We equip packing lines for dry food and need a case and tray forming machine that turns flat corrugated blanks into glued open cases for a closer we already run. We will build 25 a year in a shop that cuts, folds, welds and machines metal.

1. Form our standard blank, 1090 x 540 x 3 mm, into a case 268 x 300 mm inside and 248 mm high, with its 234 mm lid and its tail standing upright. Other orders use blanks 460 to 580 mm wide.
2. One person changes the size by hand. No part that comes off may exceed 15 kg.
3. Make at least 8 cases a minute and run 30 minutes between loadings. The loader sets bundles down no higher than 1.3 m above the floor, while the machine runs.
4. Cases leave square to the blank feed on a surface 590 mm above the floor, to suit the closer. The lid must stand on either side, as the order asks.
5. Forming can take 1,000 N of downward push, and moving a warped blank 400 N. Handle blanks up to 1 kg and formed cases up to 5 kg.
6. Floor space is 5.4 x 2.7 m with doors shut. Headroom is 3.9 m at every point of travel. Mass stays below 2,000 kg without blanks.
7. Supply is 480 V three-phase at 60 A, and air at 5.5 bar.
8. The room has board dust, and machines are wiped down damp every day. Nothing exposed may rust.
9. No hand may reach moving parts while it runs. Safety stops are Category 3. Nothing may drop when power fails, and an axis that runs away at full speed must be caught.
10. Shop limits: a welded frame holds only 3 mm over its span, and the pickling tank is too short for a whole frame. There are no moulds or stamping tools.

The designer's answer:

**What eight cases a minute asks**

Eight a minute leaves 7.5 s per case. Thirty minutes need 240 blanks, a stack 720 mm deep. The finished case stands 248 + 234 = 482 mm high, so on the 590 belt its lid reaches 1072. Whatever sets it down must return over that.

**Where the blank goes**

Blanks stand on edge in a sloping magazine. An arm lays one on rails at 830, and a shuttle pushes it under two glue guns to a cavity. A mandrel presses it in, lifts the case out and sets it on a cross belt 1000 away.

| Choice | Alternative | Why it loses |
|---|---|---|
| Blanks on edge, feet at 991 to 1141 | Flat pile on the blank plane | 830 + 720 = 1550, above the 1300 loading limit |
| Lift the case out | Push it through the cavity onto the belt | With 250 of cavity depth the plane rises to 590 + 482 + 250 = 1322, and bundles to about 1630 |
| Both gantry motors on the beam, one H-belt | Lift motor on the carriage | Motor and reducer add 18 kg to the traverse |
| Cup head turned by a belt from a fixed pulley | A servo on the head | About 3 kg more at the end of a 675 arm |

**Keeping 360 blanks moving**

The stack is 1080 deep and weighs 100 kg. On the 8° slope it pushes forward with 100 x 9.81 x sin 8° = 137 N. Friction on acetal at an assumed 0.2 takes 194 N, so the slope alone will not feed it. A 32-bore air cylinder adds 440 N at 5.5 bar.

Stack eyes sit at 270 and 133. The machine stops while 133 of stack still closes the gate, which leaves (1080 - 133) / 3 = 315 usable blanks.

**One motor for swing and tilt**

The arm swings 78.4°. Pulleys of 72 and 32 teeth turn the head 78.4 x (72/32 - 1) = 98° against the floor: from square to the sloping stack to flat. The head weighs about 5 kg and the two arms 4 kg; with a 1 kg blank, holding them level asks (6 x 0.675 + 4 x 0.3) x 9.81 = 52 N m. The 2 kW servo and 30:1 reducer give 175 N m.

**Folding in order**

Plough lips at 826, 775 and 740 fold first the corner flaps, then the ends, then the sides. Two air presses squeeze the glued flaps. The shuttle's 3.2 N m servo, through 5:1 and a pitch radius of 38.2 mm, gives about 400 N after losses, and 1,000 N at peak.

**The gantry**

Each 8 N m servo, through 5:1 on a 30-tooth pulley, pulls about 990 N at up to 2.4 m/s. Both motors share every move, so both axes have 990 N at once.

- Traverse: 1000 mm in 1.2 s needs 2.8 m/s². With an estimated 96 kg, rotors included, that is 270 N.
- Plunge: the hardest move is 394 mm up in 0.5 s, at 6.3 m/s². Speeding up an estimated 82 kg against 430 N of weight takes about 950 N.
- Forming: 990 N of drive plus the weight exceeds 1,000 N. The belt runs 15 mm from the wrist's axis, so this push tilts the mast by only 15 N m.
- Beam: the 200 x 130 section bends less than 0.1 mm under 1,000 N at mid-span.
- Wrist: about 17 kg at 0.15 m, half a turn in 1.2 s, asks 3.3 N m of 23. It turns on the way at the travel height. The returning cups pass 1108 - 1072 = 36 mm over the lid.

**Catching a runaway**

At 2.4 m/s the traverse carries ½ x 96 x 2.4² = 277 J. Both drives, limited to 1,000 N each so that the belt stays taut, still push 2,000 N over 25 mm and add 50 J. Two absorbers at each end take 440 J. The plunge brings 297 J. Its lower stop is met at 126 below the drawn place, 14 past the cycle's deepest stroke; at 127 the lid's flaps of a case in the cavity would touch the wear strips, so a runaway that presses the absorbers in by 25 mm crushes them. Overtravel switches tell both drives to brake as the absorbers' stroke begins. Spring brakes hold the gantry and the picker when power fails.

**Pieces and processes for 25 a year**

| Family | Material | Process, and what it asks |
|---|---|---|
| Frame | 304 tube, mostly 100 x 100 x 4 and 50 x 50 x 3 | Sawn and TIG welded; 3 mm gaps at beam, cradle, bed and conveyor take shims |
| Skins, brackets, cabinet | 304 sheet and plate | Laser-cut, some folded; inside radius 1.5 times the sheet |
| Beam, mast | 6063-T6 extrusion | Sawn; rail faces milled, with a ridge to lay each rail against |
| Carriage, picker arms | 6061-T6 | Milled from plate |
| Cavity plates, mandrel walls | 6061-T6 | Laser-cut |
| Idlers; their sleeves | 6061-T6; 304 | Turned, with bearing seats against shoulders |
| Runners, wear strips, pusher | Acetal | Sawn or milled |
| Clear guards | 6 mm polycarbonate | Routed; 14 mm holes let the panes grow |
| Door seals | Foam | Laser-cut as one frame |

Screws into tube walls and thin sheet use blind rivet nuts. Motors, reducers, rails, belts, cylinders, absorbers, glue equipment and controls are bought.

**Changing size**

The cavity's frame stays. Eight star knobs free two side guides of 12 kg and two end walls of 6 kg. The mandrel, about 12 kg, hangs on two more. Feed rails and stack guides slide. Moving the gate's stays or the glue guns still takes a hex key.

**Cables and hoses**

Cables climb a basket by the near post and reach the wrist through two energy chains. Behind the wrist they hang with slack for half a turn each way. Heated hoses reach the guns over a bar across the cell.

**Assembly and service**

Weld and level the frame, then fit the wired backplates. Shim in the conveyor and the cavity's frame, which is the datum for the rest. Fit shuttle, feed rails, the cavity's guides and end walls, gantry, glue bridge, picker and magazine, then cables, and panels, panes and doors last. The right gantry motor's slotted plate and draw screw tension the H-belt to 1,100 N.

**Check against the brief**

The changes asked for below are not yet in the model, and hold up its release.

1. Blank and case: met. Creases part 1090 into 234 + 248 + 268 + 248 + 92, the flaps leave 540 - 2 x 120 = 300, and the guides take blanks 460 to 580 wide. Each case size needs its own gate frame, mandrel and cavity parts.
2. Weight of change parts: met, about 12 kg at most. By hand: missed at the gate's stays and the glue guns, which take a hex key. Clamping levers must replace those screws.
3. Rate: planned moves add up to 6.4 s, or 9.4 a minute. To be tested, because the glue is pressed for well under a second. Running time at 8 a minute: met, 39 minutes. Loading height: met, 1141 mm at most where the bundles rest, though they are lifted in over the backing plate at 1309 mm. Loading while it runs: missed, because nothing pushes the stack while that plate is back, and the slope alone will not feed it. A second, light pusher must do so from out of the loader's reach, its place still to be worked out.
4. Discharge: met, 590 mm, with the lid on either side.
5. Forces and payloads: met. Forming has 990 + 430 = 1,420 N for 1,000. The picker's cups hold 6 x 66 = 396 N for a 1 kg blank, the mandrel's 4 x 90 = 360 N for a 5 kg case, which asks no more than 5 x (9.81 + 6.3) = 81 N. The 400 N push has no reserve in continuous duty, only at peak.
6. Length 4.85 m and width 2.41 m: met, within 5.4 x 2.7. Height: met, under 3.9; the mast's chain stands at 3251 with the mandrel in the cavity and rises half of the 470 upward travel, to 3.49 m. Mass: estimated at 1,700 kg, to be weighed.
7. Supply: met. Motors and melter total about 13 kW, some 16 A at unity power factor, behind a 60 A main switch. Cylinder forces are worked out at 5.5 bar.
8. Rust: missed at the 6004 ball bearings of the idlers, the return pulleys and the picker's head, which are plain steel and need an oil film. The structure is stainless, or anodised or coated aluminium. In plain steel, parts such as the guide rails, shaft keys and the gantry's drive pulleys would need an oil film too, so they are bought stainless or plated. Chrome leaves the rails' ratings as they are. The 6004 bearings must be bought stainless, which is rated at about 8 kN. The return pulley's two strands, at 1,100 + 1,000 / 2 = 1,600 N each, put 1.6 kN on each of its two bearings, good for (8 / 1.6)³ = 125 million turns. At the picker's peak of 320 N m each arm's key bears 2 x 160,000 / (35 x 3 x 20) = 152 MPa, under the 205 at which 304 yields. The frame's seams are pickled by hand with paste, which costs labour and needs inspection. Dust and damp: gaskets and IP66 entries seal the cabinet, but the motors, valve bank, melter, operator stations and several sensors have no protection class yet. It must be specified before they are ordered.
9. Guarding: missed at the discharge, where the belt's end and its tail roller lie within reach outside the cell, at the magazine, where the backing plate moves in the open, and at the tunnel. A fixed cover must enclose the roller and belt end, its shape still to be worked out, because the roller shifts as the belt is tensioned. The tunnel's mouth is 1485 - 290 = 1195 mm from the lid of the widest case under the mandrel, beyond an arm's length, but it is large enough to lean into. Light curtains must stop the ram at the magazine and, muted only for cases, the gantry at the tunnel; their places depend on stopping times still to be measured. The reach through the tunnel, the other guards and the two-channel stop circuit are to be tested. Category 3 is missed for the air: the drives stop through two contactors, but one dump valve vents the cylinders. A doubled, monitored valve must replace it. Power failure: met for the gantry and the picker, whose brakes have to hold only 430 x 0.038 / 10 = 1.6 and 52 / 30 = 1.7 N m at each motor, far below the servos' rated torque, which such brakes usually hold, and for the ejector, which would sink if its air escaped. A piloted check valve traps that air, which lifts with 603 mm² x 0.55 MPa = 332 N against some 90 N of platen and case. It is missed for a held blank or case, which falls when the vacuum ends. Catches closed by springs must hold the case and, once it is clear of the stack, the blank, their shape still to be worked out. Runaway: met for the gantry on absorber energy and estimated masses, with a hit still to be tested. The energy that the shuttle's urethane buffers can take is still to be worked out. The picker's take 70 J under each arm, too little: at the servo's 3000 rpm the head and a blank alone carry ½ x 6 x 7.1² = 151 J. Larger absorbers must replace them. Runaway is also missed for the plunge over the belt, where the mandrel's rim lands after 710 - 590 = 120 mm, 6 before the absorbers are met, and on the way there, where it strikes the lip of the cavity's end wall 775 - 710 = 65 mm above the drawn place. It is missed for the traverse too while the mandrel hangs below that lip beside the cavity, because it runs into the same wall. Stops for these places are still to be worked out. It is also missed for the wrist, which has no end stop, and for the picker on its way to the stack, where it has no buffer. Each needs a buffered stop, the wrist's just outside its half turn. Both are still to be worked out: the wrist turns half a turn each way, so one fixed lug cannot serve both ends, and the picker's vacuum tube runs along the edge of the arm that would meet the stop.
10. Shop limits: met. Shims take up the frame's 3 mm, and no piece made here needs a mould or stamping tool. The beam and mast sections do need an extruder's dies.

One weakness stays. A full-speed hit may load the wrist flange with some 280 N m, while its screws keep it shut only to 220 and its reducer is rated for 110. That keeps the wrist light, but the mandrel could break off, so reducer and flange must be a size that carries well over 280 N m, in a wider sleeve; their weight may slow the plunge. After such a hit, the wrist and the belt's timing must be checked.

design.py (build123d, millimetres) builds the pieces and their assembly, and ends with product, the parts list, where each made piece names the folder of its shop programs. Its other words: bodies: what moves as one, the first standing still; joins: how the copies of a body hold; joints: a tree, each at 0 in the pose drawn; stops: copies that meet at the end of a range; loops: pins that close a linkage; couples: gears, screws, belts and cables; cables: drawn only; order: each copy with the way it comes from, and how far; show: about six seconds of the product at work; yearly: how many are made in a year; spec: the ratings, loads, sizes and flows of such a product; drives: what moves each axis; tools: tool points with their payload. Part 1 of 7:

FILE: design.py
"""Servo case and tray former: sloping magazine, belt-guided picker, shuttle, glue bridge, cavity, H-belt gantry with a turning mandrel, discharge belt."""
import math
from collections import defaultdict
from contextlib import contextmanager

from build123d import *

# x is 0 at the cell's right face and runs toward the magazine; y is 0 on the centre line.

# Welded frame
HALF, CELL, BASE, ROOF, CLEAR = 875, 2070, 2010, 2200, 100
TUBE, WALL, SLIM, SLIM_WALL, SOLE, CAP_T = 100, 4, 50, 3, 20, 3
SHIM_T, SHIM_W = 3, 40  # the frame holds its spans to 3; beam, cradle, bed and conveyor have this gap on each side, and shims chosen at assembly fill it
INNER, POST_Y = HALF - TUBE, HALF - TUBE / 2
END_X, POST_X, LEG_X, CELL_X = TUBE / 2 - CELL, -TUBE / 2, BASE - TUBE / 2, -CELL / 2
CELL_IN, SPAN, BAY = TUBE - CELL, CELL - 2 * TUBE, BASE - TUBE
POST_Z, HEAD_Z = CLEAR + SOLE, ROOF - TUBE
LOW_Y, LOW_TOP, BEARER_TOP, HOSE_BAR_Z = 580, 225, 1745, 1220
BRACE_ANGLE, BRACE_LEN = 55, 760
MULLION_X, JAMB_X, TRANSOM_Z, TIE_LEN = -1237, -1400, 1295, HALF - LOW_Y - TUBE / 2
DECK, DECK_T, RIM, TRIM_T, TRIM_H, TOP_RAIL_W = 740, 6, 790, 3, 37, 80
UNDER, EDGE = DECK - DECK_T, HALF - TRIM_T
DECK_BEARERS, MELTER_ARMS = (500, 1000, 1550), (330, 670)
DECK_PORTS, PORT_D = ((700, 740), (1390, -350)), 60
TRIM_SCREWS, COVER_SCREWS, COVER_Z = (170, 450, 520, 955, 1165, 1245, 1350, 1425, 1745), (43, BAY / 2, BAY - 43), (674, 732)

# Guards
PANE_T, PANE_Y, PANE_GAP, TAB_HOLE, WASHER_T = 6, 862, 8, 25, 1.5
PANE_HOLE = 14  # room for the weldment's tolerance and the pane's growth
TAB_LEVELS, END_TABS, UPPER_TABS, JAMB_TABS, FEED_TABS = (260, 698, 1155, 1610, 2060), (850, 1160, 1610), (1370, 1700, 2060), (300, 760, 1220), (900, 1300, 1780, 2020)
END_PANE_X, END_PANE_Z, END_COVER_Z, END_COVER_DEEP, UPPER_PANEL_Z = -1990, (820, 1638), (335, 790), 95, (1763, ROOF)
END_FLOOR_Z = LOW_TOP - 70
LID_TOP, LID_HALF, TRANSOM_TABS = 826, INNER - PANE_GAP, (-1790, -1380)
LOWER_PANE_Z, LOWER_TABS = (110, 424, 482), ((160, 380), (260, 380))  # under the discharge belt
DOOR_D, DOOR_WALL, DOOR_R, DOOR_Y, DOOR_Z, DOOR_X, DOOR_PIVOT = 32, 3, 90, -905, (285, 2005), (-1150, -105), -58
FEED_X, FEED_Z, FEED_HINGES, FEED_CATCHES, FEED_PIVOT = (14, 1198), (800, 2080), (865, 1440, 2015), (1100, 1780), (7, -881)
BUTTON_Z, OPERATOR_Z, BEACON_Z = 1248, 1536, 2170
TUNNEL_Y, TUNNEL_Z, MESH_PITCH, MESH_HOLE, MESH_COUNT = (830, 1485), (620, 1266), (42, 50), (22, 32), (13, 9)

# Cabinet
CAB_Y, CAB_Z, CAB_T, BACKPLATE_Y, GASKET_T = (-845, -480), (105, UNDER - SLIM), 3, -500, 10
CAB_DOOR_X, CAB_DOOR_W, CAB_DOOR_Z, CAB_DOOR_DEEP, CAB_PIVOT = (10, 935), (920, 965), (115, 657), 23, (5, -869)
DOOR_SWING, STOP_PIN, LEAF_SCREWS, OPENING_IN, COLLAR_DEEP = 95, 13, (85, 6), 30, 18
COOLER, COOLER_PORTS, BOSS_H = (945, 520), 80, 5
LEVER_IN, LEVER_Z, ISOLATOR, SERVICE_PORT = 78, 380, (1780, 550), (1503, 404)
BACKPLATE_X, BACKPLATE_SIZE, BACKPLATE_Z = (470, 1420), (820, 450), 390
DRIVE_X, DRIVE_Z, GLAND_Z, MAINS, HOSE_PORTS = (130, 215, 300, 385, 470), 450, 290, (1866, 330), (920, 1000)
PANEL_PORTS, PORT_Z = (*HOSE_PORTS, 1300), 300

# Blank and case
BLANK_W, BLANK_L, BOARD, STACK_DEEP, CREASES, SLOT_DEEP, LIP = 540, 1090, 3, 1080, (234, 482, 750, 998), 120, (25, 72)
BLANK_SET = (-40, 20)  # on each side, side guides, wing blades and feed rails are set for blanks of 460 to 580
CASE_L, CASE_W, CASE_H, CASE_LID, CASE_Z = 268, 300, 248, 234, 705

# Magazine: s runs up the slope from the stack's front foot, h square to it
SLOPE, STACK_FOOT = 8, (1385, 991)
BED_S, BED_H, BED_Y, BED_T, BED_END, BED_BOLTS, BED_BOLT_H = (30, 1240), (-215, -15), 250, 6, 12, (120, 350, 775), -160
GUIDE_H, GUIDE_POSTS, GUIDE_SHAFTS, GUIDE_SHAFT_H, GUIDE_SHAFT_Y, FOOT_BAR_H = (255, 315), (418, 719), (445, 530), -185, 420, (-208, -140)
GUIDE_FOOT_Y, RUNNER_LEN, RUNNER_W = 325, BED_S[1] - 20, 60  # for the narrowest blank the foot and its knob stay clear of the cheek, and the runners bear 21 of each corner
GUIDE_SHAFT_D, EYE_H, EYE_PLUG, RAM_S, REGULATOR_Y, REGULATOR_H = 20, 291, 120, 1143, -170, -180
SKIRT_Y, SKIRT_Z = (400, 590, 780), 950
EYES, GAUGES, GAUGE_H, RAM_H, RAM_RANGE = (133, 270), (953, 1074), -146, -120, (-1020, 10)
GATE_X, GATE_Y, GATE_T, GATE_STAYS, GATE_HALF, TOP_ROD = (1234, 1385), 845, 12, (400, 1020), 345, (-3, 1258)
WING_Y, SEAT_Y, SEAT_KNOB_H, SEAT_SCREWS = BLANK_W / 2 + BLANK_SET[1] + 10, 140, -40, (-113, -90)
WING_Z, WING_T, WING_SLOT_Y, WING_SLOTS, BLADE_Y, BLADE_KNOB_Y = (1005, 2078), 3, (380, 790), (1035, 1350, 1665, 1980), (BLANK_W / 2 + 10, 455), 425
UPRIGHT_HOLES = ((1280, 2029), (1280, 2054), (1331, 2029), (1331, 2054), (1374, 2009), (1374, 2075))
PAN_S, PAN_T, PAN_SCREWS = (820, BED_S[1]), 2, (845, 1020)
STAND_X, STAND_FOOT, STAND_SCREWS, STAND_BOLTS = (1815, 1955), (25, 40), (1867, 1922), (1830, 1890)
BED_TIES, BED_TIE_H, GAUGE_TIES = (165, 720, 830, 1005, 1210), -95, 32

# Picker
PIVOT, ARM, ARM_ANGLE, ARM_Y, ARM_T, PICK_RANGE = (1170, 840), 675, 153.4, 330, 20, (-64, 14.4)
SUN_TEETH, HEAD_TEETH, PICK_PITCH, PICK_BELT_Y = 72, 32, 5, -368
PICK_SHAFT_D, HEAD_SHAFT_D, HEAD_SEAT, PEDESTAL_Y, PICK_REDUCER_Y = 35, 25, 20.01, 380, 490
CUP_REACH, CUP_H, CUP_Y, CUPS, BLANK_LEAD = 136, 43, 100, (-200, 60, 320), 548  # square to the stack, the lips are pressed in by 3
HUB_R, TIP_R, HEAD_KEYS = 44, 28, ((25, 20, -CUP_Y), (25, 20, CUP_Y), (20, 32, 4 - PICK_BELT_Y))  # keys: shaft, length and place
SLIT, CLAMP_LUG, CLAMP_BOLT = 5, (-50, -20, 20), -36  # the arms' hubs
TORQUE_ARM, TORQUE_ANGLE, BUSH, BELT_LOCK_AT = 185, 203, (30, 16, 20, 24), 230  # bush: outside, core, width, core's length
STOP_TILT, STOP_POST, STOP_Y, PAD = 12.5, 80, 336, (36, 50)  # the arms meet their buffers 1 degree past their range
HEAD_TILT = PICK_RANGE[1] * (SUN_TEETH / HEAD_TEETH - 1)

# Shuttle, blank rails and glue bridge
BLANK_Z, RAIL_Y, RAIL_T, RAIL_Z = 830, BLANK_W / 2 + 2, 12, (810, 870)
FEED_RAIL_X, CAVITY_RAIL_X, CAVITY_RAIL_POSTS = (-90, 1075), (-1340, -95), (-1020, -320)
FEED_RAIL_T, FLARE, ENTRY, RAMP = 20, (8, 24), (24, 4, 45), 60  # lead-ins: from above, into the cavity rails, onto their strips
FEED_POST_X, FEED_POST_Y, RAIL_FOOT_T, FOOT_KNOBS = 150, 13, 12, (92, 75)
SHUTTLE_X, SHUTTLE_STROKE, SHUTTLE_BED_T, SHUTTLE_PULLEYS, SHUTTLE_BELT_Y = 1104, 1290, 15, (-289, 1235), 100
SHUTTLE_Z, SHUTTLE_RANGE = DECK + SHUTTLE_BED_T, (-SHUTTLE_STROKE - 10, 10)
SHUTTLE_HALF, SHUTTLE_T, JAW_T, JAW_HEEL, JAW_TOP, BUFFER_D, BUFFER_H = 55, 15, 16, 38, 62, 26, 42
DRIVE_PLATE, DRIVE_BOLTS, DECK_WINDOW = (170, 136), (66, 56), (110, 112)
BRIDGE_X, BRIDGE_Y, BRIDGE_Z, GUN_BAR, GUN_Y = 160, 700, (890, 1010), (70, 975), 170
BRIDGE_BAR, BRIDGE_BAR_SIZE, BRIDGE_SLOTS = (22, 1015), (12, 60), ((475, 350), (200, 70), (70, 70))  # slots: middle and length, on each side

# Cavity and discharge belt
MAST_X, CAVITY_SHAFTS, CAVITY_SHAFT_Z, CAVITY_Y, CAVITY_TOP = -700, (-960, -536), 382, 640, 710
CAVITY_SHAFT_Y, CRADLE_X, CRADLE_Y, CRADLE_BOLTS, CRADLE_Z, CRADLE_SET = 755, (-1005, -491), LOW_Y - 14, (-905, -800, -695, -590), 340, 4
FLAP_GUIDE, FLAP_GUIDE_SCREWS, CARRIER_TIES, CARRIER_TIE_Z = (300, 122, 70, 20), (-240, -80, 80, 240), (-1020, -970, -800, -720, -645), 702
CARRIER_X, CARRIER_T, PRESS_LEN, PRESS_STROKE, PRESS_Z, CORNER_X = (-1070, -270), 20, 70, 10, 660, 159
LUG_Y, LUG_KNOB_Y, LUG_HOLE, CARRIER_PLAY, WALL_PIN, DOWEL_OUT = (236, 355), 335, 8.5, 1, 13, 9  # the side guides and end walls are the change parts
CORNER_LIP, END_LIP, SIDE_LIP, PRESS_T = BLANK_Z - 4, BLANK_Z - 55, BLANK_Z - 90, 8  # corner flaps fold first, then the ends, then the sides
HOLD_DOWN_X = -155  # ends before the blank's tail, which must rise
CAVITY_HALF = (CASE_L / 2 + BOARD + 1, CASE_W / 2 + BOARD + 1)
BELT_X, BELT_W, BELT_T, ROLLER_D, ROLLER_Y, ROLLER_Z, SIDE_T = -1700, 440, 5, 90, (-560, 1380), 540, 10
SIDE_X, SIDE_Z, LEG_TOP, LANE, LANE_BRACKETS = BELT_W / 2 + 3, (430, 595), 480, 170, (-230, 500, 1240)
TAKE_UP, STRAP_Z, STRAP_BOLTS, STRAP_END = 12, -75, (-205, -115), -230  # from the tail roller's axis
AXLE_KEY = (25, 70, SIDE_X + SIDE_T + 47)  # shaft, length and place

# Gantry
BEAM_X, BEAM_Y, BEAM_Z, BEAM_H, BEAM_WALL, SEAT_WALL, END_PLATE_T = (-2000, -70), (-220, -90), 2000, 200, 7, 14, 15
TRAVERSE, PLUNGE, LIFT = (-1020, 80), (-126, 470), 400  # 1 lower, a case in the cavity would meet the wear strips
SEAT_STOCK, DATUM_W = 2, 5  # the rails lie on milled faces, against a ridge that the cutter leaves
BEAM_RAIL_Z, BEAM_BLOCK_X, MAST_BLOCK_Z, CARRIAGE_T = 65, 55, 125, 15
BEAM_RAIL_LEN, MAST_RAIL_LEN, SHUTTLE_RAIL_LEN, RAIL_PITCH = 1360, 1200, 1410, 60  # long enough for the blocks with the absorbers and buffers pressed home
BEAM_RAIL_X, MAST_RAIL_Z = MAST_X + sum(TRAVERSE) / 2, BEAM_Z - 70
RAIL_25, RAIL_20 = (23, 22, 16.6, 40, 5.5, 48, 84, 58, 6, 8), (20, 17.5, 14.6, 30, 4.6, 44, 78, 50, 5, 6)  # width, height, waist; block: top, gap, width, length, steel length; screw, and its thread in the block
CARRIAGE_Y = BEAM_Y[1] + RAIL_25[3]
MAST_Y, MAST_W, MAST_Z, RETURN_Z = CARRIAGE_Y + CARRIAGE_T + RAIL_25[3], 80, (1290, 2645), 2625
PULLEY_X, PULLEY_TEETH, PULLEY_PITCH, PULLEY_D, IDLER_D = (-1935, -308), 30, 8, 75, 100
TOOTHED_W, TOOTHED_T, H_BELT_Y, MOTOR_PLATE_Y, MOTOR_SPACERS = 30, 2.2, MAST_Y - 20, 10, (24, 87)  # an 8M belt: 2.2 of back under teeth of 3.4
COVER_X, COVER_HALF, COVER_SLOT, PULLEY_COVER_SCREWS = (-60, 47), 60, (56, 31, 43), (-40, 30)  # from the left pulley's axis on the beam's face
TOOTH_SLOT, ANCHOR_TOP, ANCHOR_HEEL, CLAMP_T, BELT_DRAW = (5, 3.5), 78, 28, 12, 6
BELT_SEAT, IDLER_AT = TOOTHED_T - 0.1, (PULLEY_D + IDLER_D) / 2 + TOOTHED_T  # the clamps press the belt's back
ABSORBER_D, ABSORBER_TAIL, ABSORBER_NOSE, ABSORBER_STROKE, ABSORBER_ROD = 25, 95, 10, 25, 8  # two shock absorbers M25 x 1.5 at each end of both axes; the body's tail and nose from the stop block's face
ABSORBER_CAP, ABSORBER_NUT, ABSORBER_AT = (20, 10), (30, 8), (22, 19)  # cap: across, high; nut: across flats, high; at: from the block's middle, over its seat
ABSORBER_REACH = ABSORBER_NOSE + ABSORBER_STROKE + ABSORBER_CAP[1]
STOP_BLOCK, STOP_SCREWS, STOP_COUNTERBORE = (60, 78, 37), 15, (18, 11)
BEAM_STRIKER, MAST_STRIKER = (40, 76), (35, 60, 119)
TRIP_SWITCH, TRIP_SCREWS, TRIP_GAP, TRIP_X = (40, 26, 12), (28, 8), 2, -45  # overtravel switches; screws: behind the sensing face, and from the middle
FLAG_W, FLAG_FOOT, FLAG_LEG, FLAG_T, FLAG_SCREWS = 30, 22, 38, 1.5, (12, 8)  # a flag covers its switch for the absorbers' whole stroke
RIB, RIB_Y, SADDLE_BOLTS, MANDREL_KNOBS = (50, 240), (-70, 110), (-130, 0, 130), 68
SADDLE_Y, SADDLE_JACKS, CHEEK_SCREWS = (-275, 215), (-258, 195), (-145, -25, 95)
WRIST_Z, WRIST_D, WRIST_WALL, MANDREL_TOP, MANDREL_T, CUP_GRID, EJECT = (985, 1278), 90, 4, 925, 10, (170, 180), 120
PLUG_FLANGE, PLUG_PILOT, PLUG_SCREWS, DOWEL_X = 6, (20, 4), 52, 60
EJECTOR_LEN, FLOOR_T, FLAT_CUP_H, VENTURI_X = 158, 20, 18, -38
CUP_PRESS = 2  # the mandrel's cups stand this far proud of its rim, until the vacuum draws the case against it
MANDREL_Z = CASE_Z + BOARD + CUP_PRESS
FLOOR_Z = MANDREL_Z + FLAT_CUP_H - CUP_PRESS
LINK_PITCH, LINK_W, LINK_H, LINK_TURN, LINK_PLAY, BEND_LINKS, ANCHOR_H, CHAIN_SCREWS = 56, 56, 32, 30, 2, 6, 24, (-88, -42)
ROOF_CHAIN, MAST_CHAIN, TRAY_Z = (-850, -160, 2367), (MAST_X, -100, 2542), 2134
CHAINS, CHAIN_AXES = {"roof": (10, 3), "mast": (11, 9)}, {"roof": "traverse", "mast": "plunge"}  # straight links before and after the bend
BASKET_W, WIRE = 100, 4
LOW_BASKET, RISER_BASKET, ROOF_BASKET, BASKET_ARMS = (-1880, -130), (330, 2090), (-1300, 60), (-1750, -300)

# Sensors
EYE_BODY, EYE_SCREWS, SWITCH, SOCKET_PITCH, SOCKET_H = (22, 18, 26), 17, (6, 5, 25), 18, 32
GUN_EYE_AT, CASE_EYE_X, BELT_EYES, BELT_EYE_Z = (260, -135), 95, (0, 700), 622
CAVITY_PORTS, CAVITY_BOX_Y, MANDREL_BOX_PORTS, MANDREL_BOX_X = 8, -470, 4, 103

# Servos: flange, length, pilot, bolt circle, screw, shaft diameter, shaft length
GANTRY_MOTOR, PICK_MOTOR, SHUTTLE_MOTOR, WRIST_MOTOR = (130, 230, 110, 145, 8, 24, 50), (100, 220, 95, 115, 8, 19, 40), (80, 140, 70, 90, 6, 19, 35), (60, 115, 50, 70, 4, 14, 30)
GANTRY_GEAR, SHUTTLE_GEAR, WRIST_GEAR, PICK_GEAR_NOSE = (120, 130, 80, 100, 8, 25, 72), (90, 100, 60, 80, 6, 20, 66), (60, 85, 52, 66, 5, 40, 24), 150
TOOL_PILOT, TOOL_CIRCLE, TOOL_THREAD = (20, 4), 31.5, 8  # the wrist reducer's output is a flange of 40 after ISO 9409-1, with seven M5 and a dowel of 5
HUB_D, HUB_T, HUB_BOSS, HUB_BORE, HUB_DRILL, HUB_PILOT = 160, 10, 52, 42, 20, 6
HUB_H = WRIST_Z[0] + 14 - WRIST_GEAR[6] - MANDREL_TOP
KEYS = {20: (6, 2.8), 25: (8, 3.3), 35: (10, 3.3)}  # DIN 6885: width, depth in the hub
KEY_SINK = {20: 3.5, 25: 4, 35: 5}  # depth in the shaft
HUB_PLAY, SEAT_GRIP, JOURNAL_GRIP = 0.05, 0.02, 0.01  # keyed hubs slide on; bearing seats are N7 and k5, each against a shoulder
PICK_KEYS = ((-ARM_Y - ARM_T / 2, 30), (ARM_Y + ARM_T / 2, 30), (PICK_REDUCER_Y + 60, 80))  # place and length
OVAL_205, OVAL_207 = (130, 68, 99, 14, 27, 36, 25, 34), (161, 90, 130, 15, 34, 45, 35, 46)  # FL205, FL207: length, width, bolts, flange, hub, height, bore, ring
BALL_6004 = (20, 27, 42, 12)  # bore, inner ring, outside, width
G14, G18 = 13.16, 9.73  # ISO 228 pipe threads
PITCH = {4: 0.7, 5: 0.8, 6: 1, 8: 1.25, 10: 1.5, 12: 1.75, 20: 2.5, ABSORBER_D: 1.5, G14: 1.337, G18: 0.907}
CLEARANCE = {4: 4.5, 5: 5.5, 6: 6.6, 8: 9, 10: 11, 12: 13.5}
RIVET_NUTS = {5: (7, 12, 5.5), 6: (9, 14, 6.5), 8: (11, 16, 8), 10: (13, 20, 10)}  # hole, length as set, thread
LOCK_NUTS = {4: (8.1, 3.2, 5), 6: (11.5, 5.2, 7), 8: (15, 6.8, 9.2), 10: (18.5, 8.4, 11.4)}  # ISO 10511: across corners, thread, height
CAP, BUTTON, SUNK, HEX, GRUB, KNOB = "Cap screw", "Button screw", "Sunk screw", "Hex bolt", "Set screw", "Star knob"
X, Y, Z, CUT = Vector(1, 0, 0), Vector(0, 1, 0), Vector(0, 0, 1), Mode.SUBTRACT
SIDES = (-1, 1)


# ---- Features. Across X a sketch lies in (y, z), across Y in (x, z), across Z in (x, y).

def across(axis, level):
    return {"X": Plane.YZ.offset(level), "Y": Plane.XZ.offset(-level), "Z": Plane.XY.offset(level)}[axis]


def pad(axis, sketch, start, end, mode=Mode.ADD):
    extrude(sketch, amount=end - start, dir={"X": X, "Y": Y, "Z": Z}[axis], mode=mode)


def block(x0, x1, y0, y1, z0, z1, mode=Mode.ADD):
    with Locations(((x0 + x1) / 2, (y0 + y1) / 2, (z0 + z1) / 2)):
        Box(abs(x1 - x0), abs(y1 - y0), abs(z1 - z0), mode=mode)


def rod(axis, d, start, end, *centres, mode=Mode.ADD):
    with BuildSketch(across(axis, start)) as sketch:
        with Locations(*centres or [(0, 0)]):
            Circle(d / 2)
    pad(axis, sketch.sketch, start, end, mode)


def panel(axis, size, radius, start, end, *centres, mode=Mode.ADD):
    """Rectangles with round corners."""
    with BuildSketch(across(axis, start)) as sketch:
        with Locations(*centres or [(0, 0)]):
            RectangleRounded(*size, radius) if radius else Rectangle(*size)
    pad(axis, sketch.sketch, start, end, mode)


def slab(axis, corners, start, end, mode=Mode.ADD):
    """An outline through corners (u, v) or (u, v, radius)."""
    with BuildSketch(across(axis, start)) as sketch:
        with BuildLine():
            Polyline(*[c[:2] for c in corners], close=True)
        make_face()
        for u, v, radius in (c for c in corners if len(c) == 3):
            fillet(sketch.vertices().sort_by_distance((u, v, 0))[0], radius)
    pad(axis, sketch.sketch, start, end, mode)


def oblong(u0, u1, v0, v1, radius=None):
    return [(u, v, radius) if radius else (u, v) for u, v in ((u0, v0), (u1, v0), (u1, v1), (u0, v1))]


def mirrored(half):
    return half + [(-c[0], *c[1:]) for c in reversed(half)]


def lozenge(axis, r0, r1, length, start, end, mode=Mode.ADD):
    """Two circles, the second at u = length, and their tangents."""
    s = (r0 - r1) / length
    c = math.sqrt(1 - s * s)
    with BuildSketch(across(axis, start)) as sketch:
        with BuildLine():
            ThreePointArc((r0 * s, r0 * c), (-r0, 0), (r0 * s, -r0 * c))
            Line((r0 * s, -r0 * c), (length + r1 * s, -r1 * c))
            ThreePointArc((length + r1 * s, -r1 * c), (length + r1, 0), (length + r1 * s, r1 * c))
            Line((length + r1 * s, r1 * c), (r0 * s, r0 * c))
        make_face()
    pad(axis, sketch.sketch, start, end, mode)


def box_tube(axis, w, h, wall, start, end):
    panel(axis, (w, h), 2 * wall, start, end)
    panel(axis, (w - 2 * wall, h - 2 * wall), wall, start, end, mode=CUT)


def pipe(axis, outside, inside, start, end):
    rod(axis, outside, start, end)
    rod(axis, inside, start, end, mode=CUT)


def turned(profile, mode=Mode.ADD):
    """A profile of (diameter, z), revolved about z."""
    with BuildSketch(Plane.XZ) as sketch:
        with BuildLine():
            Polyline(*[(d / 2, z) for d, z in profile], close=True)
        make_face()
    revolve(sketch.sketch, Axis.Z, mode=mode)


def folded(axis, path, t, start, end):
    """Sheet along a path; its thickness lies to the left, and the bends have an inside radius of 1.5 t."""
    path = [Vector(*p) for p in path]
    lefts = [Z.cross(b - a).normalized() for a, b in zip(path, path[1:])]
    near, far = [], []
    for p, a, b in zip(path, lefts[:1] + lefts, lefts + lefts[-1:]):
        q, turn = p + (a + b) * (t / (1 + a.dot(b))), a.cross(b).Z
        near.append((p.X, p.Y) + (((2.5 if turn > 0 else 1.5) * t,) if abs(turn) > 0.01 else ()))
        far.append((q.X, q.Y) + (((1.5 if turn > 0 else 2.5) * t,) if abs(turn) > 0.01 else ()))
    slab(axis, near + far[::-1], start, end)


def circle_of(count, diameter, first=45):
    return [(diameter / 2 * math.cos(a), diameter / 2 * math.sin(a)) for a in (math.radians(first + 360 * k / count) for k in range(count))]


def grid(us, vs):
    return [(u, v) for u in us for v in vs]


def either(size, middle=0):
    return (middle - size, middle + size)


def row(count, pitch, middle=0):
    return [middle + (k - (count - 1) / 2) * pitch for k in range(count)]


def rail_holes(length, middle=0):
    return row(int((length - 16) // RAIL_PITCH) + 1, RAIL_PITCH, middle)


SEATS = defaultdict(dict)  # piece: the screws that pass or enter it, in its own coordinates
BLANKS, HOLES = {}, {}  # piece: its shape before the hole series, and the holes as they are drilled


def screw_holes(name, solid, tapped=None):
    """The hole series of a piece: clearance where a screw passes, a thread where it ends; a thread near the far face runs through. tapped: the depth of a bought part's threads."""
    BLANKS[name], HOLES[name], tools = solid, [], []
    for seat, way, d, length, kind in SEATS[name].values():
        marks = sorted({round((p - seat).dot(way), 3) for p, _ in solid.find_intersection_points(Axis(seat, way))})
        walls = [(a, b) for a, b in zip(marks, marks[1:]) if b > 0.1 and a < length and solid.is_inside(seat + way * ((a + b) / 2))]
        for start, end in walls[:1] if kind == "tap" else walls:
            depth, size = end - start, d if kind in ("tap", "plain", "ream") else RIVET_NUTS[d][0] if kind == "rivet" else CLEARANCE[d]
            hole = {"at": seat + way * start, "along": way, "d": size, "depth": depth, "through": True}
            profile = [(0, -1), (size, -1), (size, depth + 1), (0, depth + 1)]
            if kind == "tap":
                core, thread = round(d - PITCH[d], 1), tapped or math.ceil(length - start + 1.5 * PITCH[d])
                hole.update(d=core, tap=d, thread=depth)
                if thread + 2 * PITCH[d] + 0.3 * core + 2 < depth:
                    hole.update(depth=thread + 2 * PITCH[d], thread=thread, through=False)
                    profile[2:] = [(d, thread), (core, thread), (core, hole["depth"]), (0, hole["depth"] + 0.3 * core)]
            elif kind == "ream":
                hole["ream"] = d
                if length + d < depth:
                    hole.update(depth=length + 1, through=False)
                    profile[2:] = [(d, length + 1), (0, length + 1 + 0.3 * d)]
            elif kind in ("sunk", "rivet"):
                mouth = hole["countersink"] = 2.24 * d if kind == "sunk" else size + 2
                profile[1:2] = [(mouth, -1), (mouth, 0), (size, (mouth - size) / 2)]
            if any((h["at"] + h["along"] * (h["depth"] / 2) - hole["at"] - way * (hole["depth"] / 2)).length < 0.1 for h in HOLES[name]):
                continue
            HOLES[name].append(hole)
            with BuildPart() as tool:
                turned(profile)
            tools.append(Plane(hole["at"], z_dir=way).location * tool.part)
    if tools:
        add(tools, mode=CUT)


def rail_section(size, length, play=0, mode=Mode.ADD):
    w, h, n = size[0] / 2 + play, size[1], size[2] / 2 + play
    slab("X", mirrored([(w, -play), (w, h * 0.45), (n, h * 0.58), (n, h * 0.68), (w, h * 0.8), (w, h + play)]), -length / 2, length / 2, mode)


def profile_rail(size, length):
    rail_section(size, length)
    with Locations(*[(x, 0, size[1]) for x in rail_holes(length)]):
        CounterBoreHole(size[8] / 2 + 0.5, size[8] * 0.75 + 1, 9)


def rail_block(size):
    top, gap, width, length, steel = size[3:8]
    block(-steel / 2, steel / 2, -width / 2, width / 2, gap, top)
    block(-length / 2, length / 2, 1 - width / 2, width / 2 - 1, gap, top - 2)  # end caps with wipers
    rail_section(size, length, 0.15, CUT)


def square_flange(size, start, end):
    h, c = size / 2, size * 0.07
    slab("Z", mirrored([(h - c, -h), (h, c - h), (h, h - c), (h - c, h)]), start, end)


def servo_case(motor):
    """Stator housing with brake and encoder; the shaft points to +z, the hybrid plug to +y."""
    size, length, pilot, circle, screw, shaft, _ = motor
    square_flange(size, -10, 0)
    square_flange(size - 2, -0.8 * length, -10)
    rod("Z", 2 * screw + 6, -0.8 * length, -10, *circle_of(4, circle + 3), mode=CUT)
    turned([(0, -length), (size * 0.66, -length), (size * 0.72, 4 - length), (size * 0.72, -0.8 * length), (0, -0.8 * length)])
    rod("Z", pilot, 0, 3)
    rod("Y", size * 0.22, 0, size * 0.66, (0, -0.7 * length))
    rod("Z", shaft + 0.2, -length / 2, 3, mode=CUT)


def servo_shaft(motor):
    turned([(0, 1 - motor[1] / 2), (motor[5], 1 - motor[1] / 2), (motor[5], motor[6] - 1), (motor[5] - 2, motor[6]), (0, motor[6])])


def reducer_case(gear, motor):
    """Ring gear housing with the output flange at z = 0 and the motor's adapter behind it."""
    size, length, pilot, _, _, shaft, _ = gear
    square_flange(size, -18, 0)
    rod("Z", size - 4, -length, -18)
    square_flange(motor[0], -length, 32 - length)
    rod("Z", pilot, 0, 4)
    rod("Z", shaft + 0.2, -25, 4, mode=CUT)
    rod("Z", motor[5] + 18, -length, -25, mode=CUT)
    rod("Z", motor[2] + 0.05, -length, 4 - length, mode=CUT)
    rod("X", 10, 0, size, (0, 18 - length), mode=CUT)  # the key reaches the input hub here


def keyed_shaft(gear, key_length):
    shaft, length = gear[5:]
    turned([(0, -25), (shaft, -25), (shaft, length - 1), (shaft - 2, length), (0, length)])
    block(0, shaft / 2 + KEYS[shaft][1] - 0.3, -KEYS[shaft][0] / 2, KEYS[shaft][0] / 2, length - key_length - 2, length - 2)


def input_hub(motor, length):
    rod("Z", motor[5] + 16, 8, length - 5)
    rod("Z", 12, length - 5, length)  # sun pinion
    rod("Z", motor[5], 8, motor[6] + 1, mode=CUT)


def keyed_bore(shaft, start, end, play=0):
    rod("Z", shaft + play, start, end, mode=CUT)
    block(0, shaft / 2 + KEYS[shaft][1], -(KEYS[shaft][0] + play) / 2, (KEYS[shaft][0] + play) / 2, start, end, CUT)


def parallel_key(shaft, length, place=0, axis="Y", mode=Mode.ADD):
    """A key, or its keyway, on the +x side of a shaft along axis."""
    width, deep = KEYS[shaft]
    size, centre = ((length, width), (place, 0)) if axis == "Y" else ((width, length), (0, place))
    panel("X", size, width / 2 - 0.1, shaft / 2 - KEY_SINK[shaft], shaft / 2 + deep - 0.3, centre, mode=mode)


def pulley_d(teeth):
    return teeth * PICK_PITCH / math.pi - 1.1


def toothed_wheel(teeth, outside, pitch, width):
    """A flanged timing pulley about z = 0."""
    rod("Z", outside, -width / 2, width / 2)
    rod("Z", 0.62 * pitch, -width / 2, width / 2, *circle_of(teeth, outside - 0.22 * pitch), mode=CUT)
    for side in SIDES:
        rod("Z", outside + 7, *either(0.75, side * (width / 2 + 0.75)))


def bearing_seats(reach):
    """The bore of a wheel on two 6004 bearings, as one half of its profile."""
    seat, deep = BALL_6004[2] - SEAT_GRIP, BALL_6004[3]
    return [(37, 17 - deep), (seat, 17 - deep), (seat, reach - 0.5), (seat + 1, reach)]


def outer_ring(size):
    _, race, outside, width = size
    ridge = [(race + 0.6, width / 2 + 0.95), (race - 0.8, width / 2 + 0.95), (race - 0.8, width / 2 - 0.95), (race + 0.6, width / 2 - 0.95)]
    turned([(race + 0.6, 0), (outside, 0), (outside, width), (race + 0.6, width), *ridge])


def inner_ring(size):
    bore, race, _, width = size
    pipe("Z", race, bore, 0, width)
    turned([(race - 0.9, width / 2 - 1), (race + 1, width / 2 - 1), (race + 1, width / 2 + 1), (race - 0.9, width / 2 + 1)], CUT)


def oval_housing(size):
    length, width, bolts, flange, hub, _, _, ring = size
    lozenge("Z", width / 2, (length - bolts) / 2, bolts / 2, 0, flange)
    mirror(about=Plane.YZ)
    turned([(0, flange), (width - 4, flange), (width - 8, hub), (0, hub)])
    rod("Y", 6, 0, width / 2 + 6, (0, (flange + hub) / 2))  # grease nipple
    rod("Z", ring + 0.2, 0, hub, mode=CUT)


def cylinder_body(width, length, back=25):
    """A guided compact cylinder of 32 bore on z = 0; its plate runs toward +z."""
    panel("Z", (width, 48), 3, 0, length)
    rod("Z", 16.1, back, length, (0, 0), (-width / 2 + 16, 0), (width / 2 - 16, 0), mode=CUT)
    rod("Y", 12, 20, 36, (0, 12), (0, length - 12))  # flow controls


def cylinder_rods(width, plate, top, back=25):
    rod("Z", 16, back, top - 10, (0, 0), (-width / 2 + 16, 0), (width / 2 - 16, 0))
    panel("Z", (plate, 46), 3, top - 10, top)


def end_switch():
    """A magnetic switch on a cylinder's side, along z. The groove that holds it is left off."""
    block(*either(SWITCH[0] / 2), 0, SWITCH[1], *either(SWITCH[2] / 2))


def distributor(ports):
    """A row of M12 sockets on z = 0, with a fixing lug at each end; the last socket takes the trunk lead."""
    length = (ports + 1) * SOCKET_PITCH + 6
    panel("Z", (length + 24, 28), 4, 0, 4)
    panel("Z", (length, 28), 4, 4, 20)
    rod("Z", 14, 20, SOCKET_H, *grid(row(ports + 1, SOCKET_PITCH), [0]))


def module(width, height, depth, plugs):
    """A cabinet unit on z = 0 with a fixing lug above and below, vents and plugs."""
    panel("Z", (width, height), 2, 0, depth)
    panel("Z", (min(width, 30), height + 36), 2, 0, 2)
    panel("Z", (width * 0.6, height * 0.1), 0, depth, depth + 12, *[(0, v) for v in row(plugs, height * 0.8 / plugs)])
    for side in SIDES:
        panel("Y", (width * 0.7, 3), 0, *either(2, side * height / 2), *[(0, v) for v in row(5, depth / 8, depth / 2)], mode=CUT)


def basket(length, deep, lugs):
    """Welded wire tray along x with its floor on z = 0; lugs: where the fixing plates lie. Square wires."""
    half = BASKET_W / 2
    ribs = row(round(length / 100) + 1, (length - WIRE) / round(length / 100), length / 2)
    panel("Z", (WIRE, BASKET_W), 0, 0, deep, *[(x, 0) for x in ribs])
    block(0, length, WIRE - half, half - WIRE, WIRE, deep, CUT)
    panel("X", (WIRE, WIRE), 0, 0, length, *grid(either(half - WIRE / 2), (deep / 2, deep - WIRE / 2)), *grid(either(half / 2), [WIRE / 2]))
    for lug in lugs:
        block(*lug)


def blank_outline(shift=0):
    """The die-cut blank: across it, and from its leading edge."""
    half, side = BLANK_W / 2, [(BLANK_W / 2 - LIP[0], 0), (BLANK_W / 2 - LIP[0], LIP[1]), (BLANK_W / 2, LIP[1])]
    for crease in CREASES:
        side += [(half, crease - 4), (half - SLOT_DEEP, crease - 4), (half - SLOT_DEEP, crease + 4), (half, crease + 4)]
    return mirrored([(u, v + shift) for u, v in side + [(half, BLANK_L)]])


def cabinet_door(width):
    """A pan of 2 sheet, open toward +y, with its hinge edge at x = 0."""
    t, (z0, z1) = 2, CAB_DOOR_Z
    folded("Z", [(0, CAB_DOOR_DEEP), (0, 0), (width, 0), (width, CAB_DOOR_DEEP)], t, z0 + 6, z1 - 6)
    folded("X", [(CAB_DOOR_DEEP, z1), (0, z1), (0, z0), (CAB_DOOR_DEEP, z0)], t, 6, width - 6)
    rod("Y", 22.5, 0, t, (width - LEVER_IN, LEVER_Z), mode=CUT)


def door_gasket(width):
    """A foam frame on the door's inner face; the cabinet's collar presses 3 of its 10."""
    for inset, mode in ((OPENING_IN - 12, Mode.ADD), (OPENING_IN + 10, CUT)):
        slab("Y", oblong(inset, width - inset, CAB_DOOR_Z[0] + inset, CAB_DOOR_Z[1] - inset, 4), 0, GASKET_T, mode)


def grommet(wall):
    turned([(PORT_D - 6, -2), (PORT_D + 1, -2), (PORT_D + 2, 0), (PORT_D, 0), (PORT_D, wall), (PORT_D + 10, wall), (PORT_D + 8, wall + 3), (PORT_D - 6, wall + 3)])


def rivet_nut(d):
    """The collar that folds out behind the wall is left off."""
    hole, length, thread = RIVET_NUTS[d]
    turned([(hole - 1.4, 0), (hole + 2, 0), (hole, -1), (hole, -length), (d, -length), (d, thread - length), (hole - 1.4, thread - length)])


def dowel(d, length):
    turned([(0, 0), (0.875 * d, 0), (d, d / 8), (d, length - 0.2 * d), (0.8 * d, length), (0, length)])


def lock_nut(d):
    corners, thread, height = LOCK_NUTS[d]
    slab("Z", circle_of(6, corners, 0), 0, thread)
    turned([(0, thread), (0.82 * corners, thread), (0.7 * corners, height), (0, height)])
    rod("Z", d, 0, height, mode=CUT)


def hollow_section(width, depth, start, end, axis):
    """Extrusion with a thick wall for the rails, to be milled back to v = 0, and a screw boss in each corner."""
    boss = 2 * SEAT_WALL - 4
    u, v0, v1 = width / 2 - BEAM_WALL, SEAT_WALL, depth - BEAM_WALL
    turn = (lambda c: (-c[1], c[0], *c[2:])) if axis == "X" else (lambda c: c)
    slab(axis, [turn(c) for c in [(-width / 2, -SEAT_STOCK), (width / 2, -SEAT_STOCK), (width / 2, depth, 3), (-width / 2, depth, 3)]], start, end)
    inside = [(width / 2 - boss, v0, 3), (width / 2 - boss, boss, 3), (u, boss, 3), (u, depth - boss, 3), (width / 2 - boss, depth - boss, 3), (width / 2 - boss, v1, 3)]
    slab(axis, [turn(c) for c in mirrored(inside)], start, end, CUT)


def mast_section():
    """The wall that carries the stop blocks is as thick as the rail's."""
    hollow_section(MAST_W, MAST_W, *MAST_Z, "Z")
    block(-MAST_W / 2, SEAT_WALL - MAST_W / 2, SEAT_WALL, MAST_W - SEAT_WALL, *MAST_Z)


def datum_ridge(middle, length, edge):
    """What the cutter leaves of a rail's face: from and to along the rail, and across it."""
    return (*either(length / 2 - 5, middle), edge - DATUM_W, edge)


BEAM_ENDS, BEAM_RIDGE = (BEAM_X[0] + SHIM_T, BEAM_X[1] - SHIM_T), datum_ridge(BEAM_RAIL_X, BEAM_RAIL_LEN, BEAM_RAIL_Z - RAIL_25[0] / 2)
MAST_RIDGE = datum_ridge(MAST_RAIL_Z, MAST_RAIL_LEN, -RAIL_25[0] / 2)


def cap_screw(d, length):
    with BuildPart() as screw:
        head = {4: 7, 5: 8.5, 6: 10, 8: 13, 10: 16, 12: 18}[d]
        turned([(0, -length), (0.8 * d, -length), (d, 0.1 * d - length), (d, 0), (head, 0), (head, 0.9 * d), (0.9 * head, d), (0, d)])
        slab("Z", circle_of(6, 0.92 * d), 0.45 * d, d, CUT)
    return screw.part


def button_screw(d, length):
    with BuildPart() as screw:
        head, high = {4: 7.6, 5: 9.5, 6: 10.5, 8: 14}[d], 0.55 * d
        turned([(0, -length), (0.8 * d, -length), (d, 0.1 * d - length), (d, 0), (head, 0), (head, 0.15 * high), (0.85 * head, 0.55 * high), (0.5 * head, high), (0, high)])
        slab("Z", circle_of(6, 0.72 * d), 0.2 * d, high, CUT)
    return screw.part


def sunk_screw(d, length):
    with BuildPart() as screw:
        turned([(0, -length), (0.8 * d, -length), (d, 0.1 * d - length), (d, -0.62 * d), (2.24 * d, 0), (0, 0)])
        slab("Z", circle_of(6, 0.72 * d), -0.4 * d, 0, CUT)
    return screw.part


def hex_bolt(d, length):
    with BuildPart() as screw:
        turned([(0, -length), (0.8 * d, -length), (d, 0.1 * d - length), (d, 0), (0, 0)])
        slab("Z", circle_of(6, {6: 10, 8: 13, 10: 16, 12: 18}[d] / math.cos(math.pi / 6), 0), 0, 0.65 * d)
    return screw.part


def set_screw(d, length):
    with BuildPart() as screw:
        turned([(0, -length), (0.8 * d, -length), (d, 0.1 * d - length), (d, 0), (0, 0)])
        slab("Z", circle_of(6, 0.58 * d), -0.5 * d, 0, CUT)
    return screw.part


def star_knob(d, length):
    with BuildPart() as knob:
        turned([(0, -length), (0.8 * d, -length), (d, 0.1 * d - length), (d, 0), (18, 0), (18, 13), (40, 16), (40, 24), (32, 27), (0, 27)])
        rod("Z", 12, 13, 27, *circle_of(6, 45), mode=CUT)
    return knob.part


# ---- Welded frame


def make_hinge_post():
    with BuildPart() as piece:
        box_tube("Z", TUBE, TUBE, WALL, 0, ROOF - CAP_T - POST_Z)
        screw_holes("Hinge post", piece.part)
    return piece.part


def make_panel_post():
    with BuildPart() as piece:
        box_tube("Z", TUBE, TUBE, WALL, 0, ROOF - CAP_T - POST_Z)
        screw_holes("Panel post", piece.part)
    return piece.part


def make_end_post():
    with BuildPart() as piece:
        box_tube("Z", TUBE, TUBE, WALL, 0, ROOF - CAP_T - POST_Z)
        screw_holes("End post", piece.part)
    return piece.part


def make_tunnel_post():
    with BuildPart() as piece:
        box_tube("Z", TUBE, TUBE, WALL, 0, ROOF - CAP_T - POST_Z)
        screw_holes("Tunnel post", piece.part)
    return piece.part


def make_leg():
    with BuildPart() as piece:
        box_tube("Z", TUBE, TUBE, WALL, 0, UNDER - POST_Z)
        screw_holes("Leg", piece.part)
    return piece.part


def make_sole_plate():
    with BuildPart() as piece:
        panel("Z", (TUBE, TUBE), 2 * WALL, -SOLE, 0)
        screw_holes("Sole plate", piece.part)
    return piece.part


def make_post_cap():
    with BuildPart() as piece:
        panel("Z", (TUBE, TUBE), 2 * WALL, 0, CAP_T)
    return piece.part


def make_near_header():
    with BuildPart() as piece:
        box_tube("X", TUBE, TUBE, WALL, -SPAN / 2, SPAN / 2)
        screw_holes("Near header", piece.part)
    return piece.part


def make_far_header():
    with BuildPart() as piece:
        box_tube("X", TUBE, TUBE, WALL, -SPAN / 2, SPAN / 2)
        screw_holes("Far header", piece.part)
    return piece.part


def make_low_rail():
    with BuildPart() as piece:
        box_tube("X", TUBE, TUBE, WALL, -SPAN / 2, SPAN / 2)
    return piece.part


def make_cross_member():
    with BuildPart() as piece:
        box_tube("Y", TUBE, TUBE, WALL, -INNER, INNER)
        screw_holes("Cross member", piece.part)
    return piece.part


def make_sill():
    with BuildPart() as piece:
        box_tube("Y", TUBE, TUBE, WALL, -INNER, INNER)
        screw_holes("Sill", piece.part)
    return piece.part


def make_gantry_bearer():
    with BuildPart() as piece:
        box_tube("Y", TUBE, TUBE, WALL, -INNER, INNER)
        screw_holes("Gantry bearer", piece.part)
    return piece.part


def make_knee_brace():
    with BuildPart() as piece:
        box_tube("X", TUBE, SLIM, SLIM_WALL, -TUBE, BRACE_LEN + TUBE)
        low, high = (TUBE * math.tan(math.radians(a)) for a in (BRACE_ANGLE, BRACE_ANGLE - 90))
        slab("Z", [(-low, -TUBE), (BRACE_LEN - high, -TUBE), (BRACE_LEN + high, TUBE), (low, TUBE)], -SLIM, SLIM, Mode.INTERSECT)
    return piece.part


def make_hose_bar():
    with BuildPart() as piece:
        box_tube("Y", SLIM, SLIM, SLIM_WALL, -INNER, INNER)
    return piece.part


def make_mullion():
    with BuildPart() as piece:
        box_tube("Z", SLIM, SLIM, SLIM_WALL, 0, HEAD_Z - LOW_TOP)
        screw_holes("Mullion", piece.part)
    return piece.part


def make_jamb():
    with BuildPart() as piece:
        box_tube("Z", SLIM, SLIM, SLIM_WALL, 0, TRANSOM_Z - SLIM / 2 - LOW_TOP)
        screw_holes("Jamb", piece.part)
    return piece.part


def make_transom():
    with BuildPart() as piece:
        box_tube("X", SLIM, SLIM, SLIM_WALL, 0, MULLION_X - SLIM / 2 - CELL_IN)
    return piece.part


def make_tie():
    with BuildPart() as piece:
        box_tube("Y", SLIM, SLIM, SLIM_WALL, 0, TIE_LEN)
    return piece.part


def make_basket_arm():
    with BuildPart() as piece:
        box_tube("Y", SLIM, SLIM, SLIM_WALL, 0, 140)
        screw_holes("Basket arm", piece.part)
    return piece.part


def make_melter_arm():
    with BuildPart() as piece:
        box_tube("Y", SLIM, SLIM, WALL, 0, 400)
        screw_holes("Melter arm", piece.part)
    return piece.part


def make_top_rail():
    with BuildPart() as piece:
        box_tube("X", TOP_RAIL_W, SLIM, WALL, -BAY / 2, BAY / 2)
        screw_holes("Top rail", piece.part)
    return piece.part

def make_bottom_rail():
    with BuildPart() as piece:
        box_tube("X", SLIM, TUBE, SLIM_WALL, -BAY / 2, BAY / 2)
        screw_holes("Bottom rail", piece.part)
    return piece.part


def make_deck_bearer():
    with BuildPart() as piece:
        box_tube("Y", TUBE, SLIM, SLIM_WALL, TOP_RAIL_W - EDGE, EDGE - TOP_RAIL_W)
    return piece.part


def make_deck():
    with BuildPart() as piece:
        slab("Z", [(-TUBE, 1 - INNER), (1, 1 - INNER), (1, -EDGE), (BASE, -EDGE), (BASE, EDGE), (1, EDGE), (1, INNER - 1), (-TUBE, INNER - 1)], -DECK_T, 0)
        panel("Z", DECK_WINDOW, 10, -DECK_T, 0, (SHUTTLE_PULLEYS[1], SHUTTLE_BELT_Y), mode=CUT)
        rod("Z", PORT_D, -DECK_T, 0, *DECK_PORTS, mode=CUT)
        screw_holes("Deck", piece.part)
    return piece.part


def make_near_rim():
    with BuildPart() as piece:
        box_tube("X", SLIM, SLIM, WALL, 0, BASE)
        screw_holes("Near rim", piece.part)
    return piece.part


def make_far_rim():
    with BuildPart() as piece:
        box_tube("X", SLIM, SLIM, WALL, 0, BASE)
    return piece.part


def make_end_rim():
    with BuildPart() as piece:
        box_tube("Y", SLIM, SLIM, WALL, SLIM - EDGE, EDGE - SLIM)
        screw_holes("End rim", piece.part)
    return piece.part


def make_guard_tab():
    with BuildPart() as piece:
        slab("Z", [(0, -20), (42, -20, 12), (42, 20, 12), (0, 20)], -6, 0)
        screw_holes("Guard tab", piece.part)
    return piece.part


def make_bolt_shim():
    with BuildPart() as piece:
        panel("Y", (SHIM_W, SHIM_W), 3, -SHIM_T / 2, SHIM_T / 2)
        screw_holes("Bolt shim", piece.part)
    return piece.part


def make_levelling_foot():
    with BuildPart() as piece:
        turned([(0, -60), (18, -60), (20, -58), (20, CLEAR - 38), (30, CLEAR - 36), (34, CLEAR - 24), (84, CLEAR - 18), (100, CLEAR - 8), (100, CLEAR), (0, CLEAR)])
        panel("Z", (44, 70), 15, CLEAR - 8, CLEAR, (0, 50))
        rod("Z", 14, CLEAR - 8, CLEAR, (0, 68), mode=CUT)
    return piece.part


# ---- Skins of the base and the cell


def make_rim_trim():
    with BuildPart() as piece:
        block(2, BASE, 0, TRIM_T, -TRIM_H, 0)
        screw_holes("Rim trim", piece.part)
    return piece.part


def make_end_trim():
    with BuildPart() as piece:
        block(0, TRIM_T, -HALF, HALF, DECK - RIM, 0)
        screw_holes("End trim", piece.part)
    return piece.part


def make_wireway_cover():
    with BuildPart() as piece:
        slab("Y", oblong(10, BAY - 10, *COVER_Z, 3), 0, TRIM_T)
        screw_holes("Wireway cover", piece.part)
    return piece.part


def make_end_panel():
    with BuildPart() as piece:
        slab("X", oblong(10 - HALF, HALF - 10, CLEAR + 8, UNDER, 4), 0, 2)
        screw_holes("End panel", piece.part)
    return piece.part


def make_back_panel():
    with BuildPart() as piece:
        slab("Y", oblong(4, BAY - 4, 172, UNDER - 2, 4), 0, 2)
        rod("Y", PORT_D, 0, 2, *grid(PANEL_PORTS, [PORT_Z]), mode=CUT)
        screw_holes("Back panel", piece.part)
    return piece.part


def make_port_grommet():
    with BuildPart() as piece:
        grommet(2)
    return piece.part


def make_deck_grommet():
    with BuildPart() as piece:
        grommet(DECK_T)
    return piece.part


def make_end_cover():
    with BuildPart() as piece:
        folded("Z", [(0, -850), (0, -802), (2 - END_COVER_DEEP, -802), (2 - END_COVER_DEEP, 802), (0, 802), (0, 850)], 2, *END_COVER_Z)
        screw_holes("End cover", piece.part)
    return piece.part


def make_end_cover_lid():
    with BuildPart() as piece:
        top, inside = END_COVER_Z[1], END_PANE_X + CELL + 2  # it closes the cover up to the pane
        folded("Y", [(-END_COVER_DEEP, top), (inside, top), (inside, LID_TOP)], 2, -LID_HALF, LID_HALF)
        block(-END_COVER_DEEP, -2, -804, 804, top, top + 2)
    return piece.part


def make_end_cover_floor():
    with BuildPart() as piece:
        top = END_COVER_Z[0]  # it closes the cover from below, and the cell's end down to the cross member
        folded("Y", [(0, END_FLOOR_Z), (0, top), (-END_COVER_DEEP, top)], 2, -804, 804)
        block(-2, 0, -850, 850, END_FLOOR_Z, top - 10)
        screw_holes("End cover floor", piece.part)
    return piece.part


def make_upper_panel():
    with BuildPart() as piece:
        slab("X", oblong(-850, 850, *UPPER_PANEL_Z, 4), -2, 0)  # it rises to the roof line, so that no hand reaches over it to the idlers
        block(-2, 0, CHEEK_SCREWS[0] - 15, CHEEK_SCREWS[-1] + 15, UPPER_PANEL_Z[0], UPPER_PANEL_Z[0] + 6, CUT)  # clears the saddle's screws
        screw_holes("Upper panel", piece.part)
    return piece.part


def make_tunnel_wall():
    with BuildPart() as piece:
        block(-1, 1, *TUNNEL_Y, TUNNEL_Z[0], TUNNEL_Z[1] - 25)
        panel("X", MESH_HOLE, 0, -1, 1, *grid(row(MESH_COUNT[0], MESH_PITCH[0], 1185), row(MESH_COUNT[1], MESH_PITCH[1], 900)), mode=CUT)
        screw_holes("Tunnel wall", piece.part)
    return piece.part


def make_tunnel_roof():
    with BuildPart() as piece:
        half = (JAMB_X - SLIM / 2 - CELL_IN) / 2
        folded("Y", [(half, -25), (half, 0), (-half, 0), (-half, -25)], 2, *TUNNEL_Y)
    return piece.part


# ---- Clear guards


def make_fixed_pane():
    with BuildPart() as piece:
        slab("Y", oblong(CELL_IN + PANE_GAP, MULLION_X - SLIM / 2 - PANE_GAP, LOW_TOP + 5, HEAD_Z - PANE_GAP, 10), 0, PANE_T)
        screw_holes("Fixed pane", piece.part)
    return piece.part


def make_far_pane():
    with BuildPart() as piece:
        slab("Y", oblong(MULLION_X + SLIM / 2 + PANE_GAP, -TUBE - PANE_GAP, LOW_TOP + 5, HEAD_Z - PANE_GAP, 10), 0, PANE_T)
        screw_holes("Far pane", piece.part)
    return piece.part


def make_upper_pane():
    with BuildPart() as piece:
        slab("Y", oblong(CELL_IN + PANE_GAP, MULLION_X - SLIM / 2 - PANE_GAP, TRANSOM_Z + SLIM / 2 + PANE_GAP, HEAD_Z - PANE_GAP, 10), 0, PANE_T)
        screw_holes("Upper pane", piece.part)
    return piece.part


def make_jamb_pane():
    with BuildPart() as piece:
        slab("Y", oblong(JAMB_X + SLIM / 2 + PANE_GAP, MULLION_X - SLIM / 2 - PANE_GAP, LOW_TOP + 5, TRANSOM_Z - SLIM / 2 - PANE_GAP, 10), 0, PANE_T)
        screw_holes("Jamb pane", piece.part)
    return piece.part


def make_lower_pane():
    with BuildPart() as piece:
        x0, x1, (low, shoulder, high), (u0, u1) = CELL_IN + PANE_GAP, JAMB_X - SLIM / 2 - PANE_GAP, LOWER_PANE_Z, either(SIDE_X - 6, BELT_X)
        slab("Y", [(x0, low, 10), (x1, low, 10), (x1, shoulder, 10), (u1, shoulder, 6), (u1, high, 10), (u0, high, 10), (u0, shoulder, 6), (x0, shoulder, 10)], 0, PANE_T)
        screw_holes("Lower pane", piece.part)
    return piece.part


def make_end_pane():
    with BuildPart() as piece:
        slab("X", oblong(PANE_GAP - INNER, INNER - PANE_GAP, *END_PANE_Z, 10), -PANE_T, 0)
        screw_holes("End pane", piece.part)
    return piece.part


def make_far_feed_pane():
    with BuildPart() as piece:
        x1, x2, (z0, z1) = GATE_X[0] - PANE_GAP, GATE_X[0] + 42, FEED_Z
        slab("Y", [(PANE_GAP, z0, 10), (x1, z0, 10), (x1, 930, 10), (x2, 930, 10), (x2, 1960, 10), (x1, 1960, 10), (x1, z1, 10), (PANE_GAP, z1, 10)], 0, PANE_T)
        screw_holes("Far feed pane", piece.part)
    return piece.part


def make_door_pane():
    with BuildPart() as piece:
        edge, z0, z1 = PANE_GAP - TUBE, LOW_TOP - 10, HEAD_Z - 15  # it laps the post, and is notched round the hinges
        notches = [corner for z in DOOR_Z for corner in ((edge, z - 28, 5), (-160, z - 28, 6), (-160, z + 28, 6), (edge, z + 28, 5))]
        slab("Y", [(MULLION_X, z0, 10), (edge, z0, 10), *notches, (edge, z1, 10), (MULLION_X, z1, 10)], 0, PANE_T)
        screw_holes("Door pane", piece.part)
    return piece.part
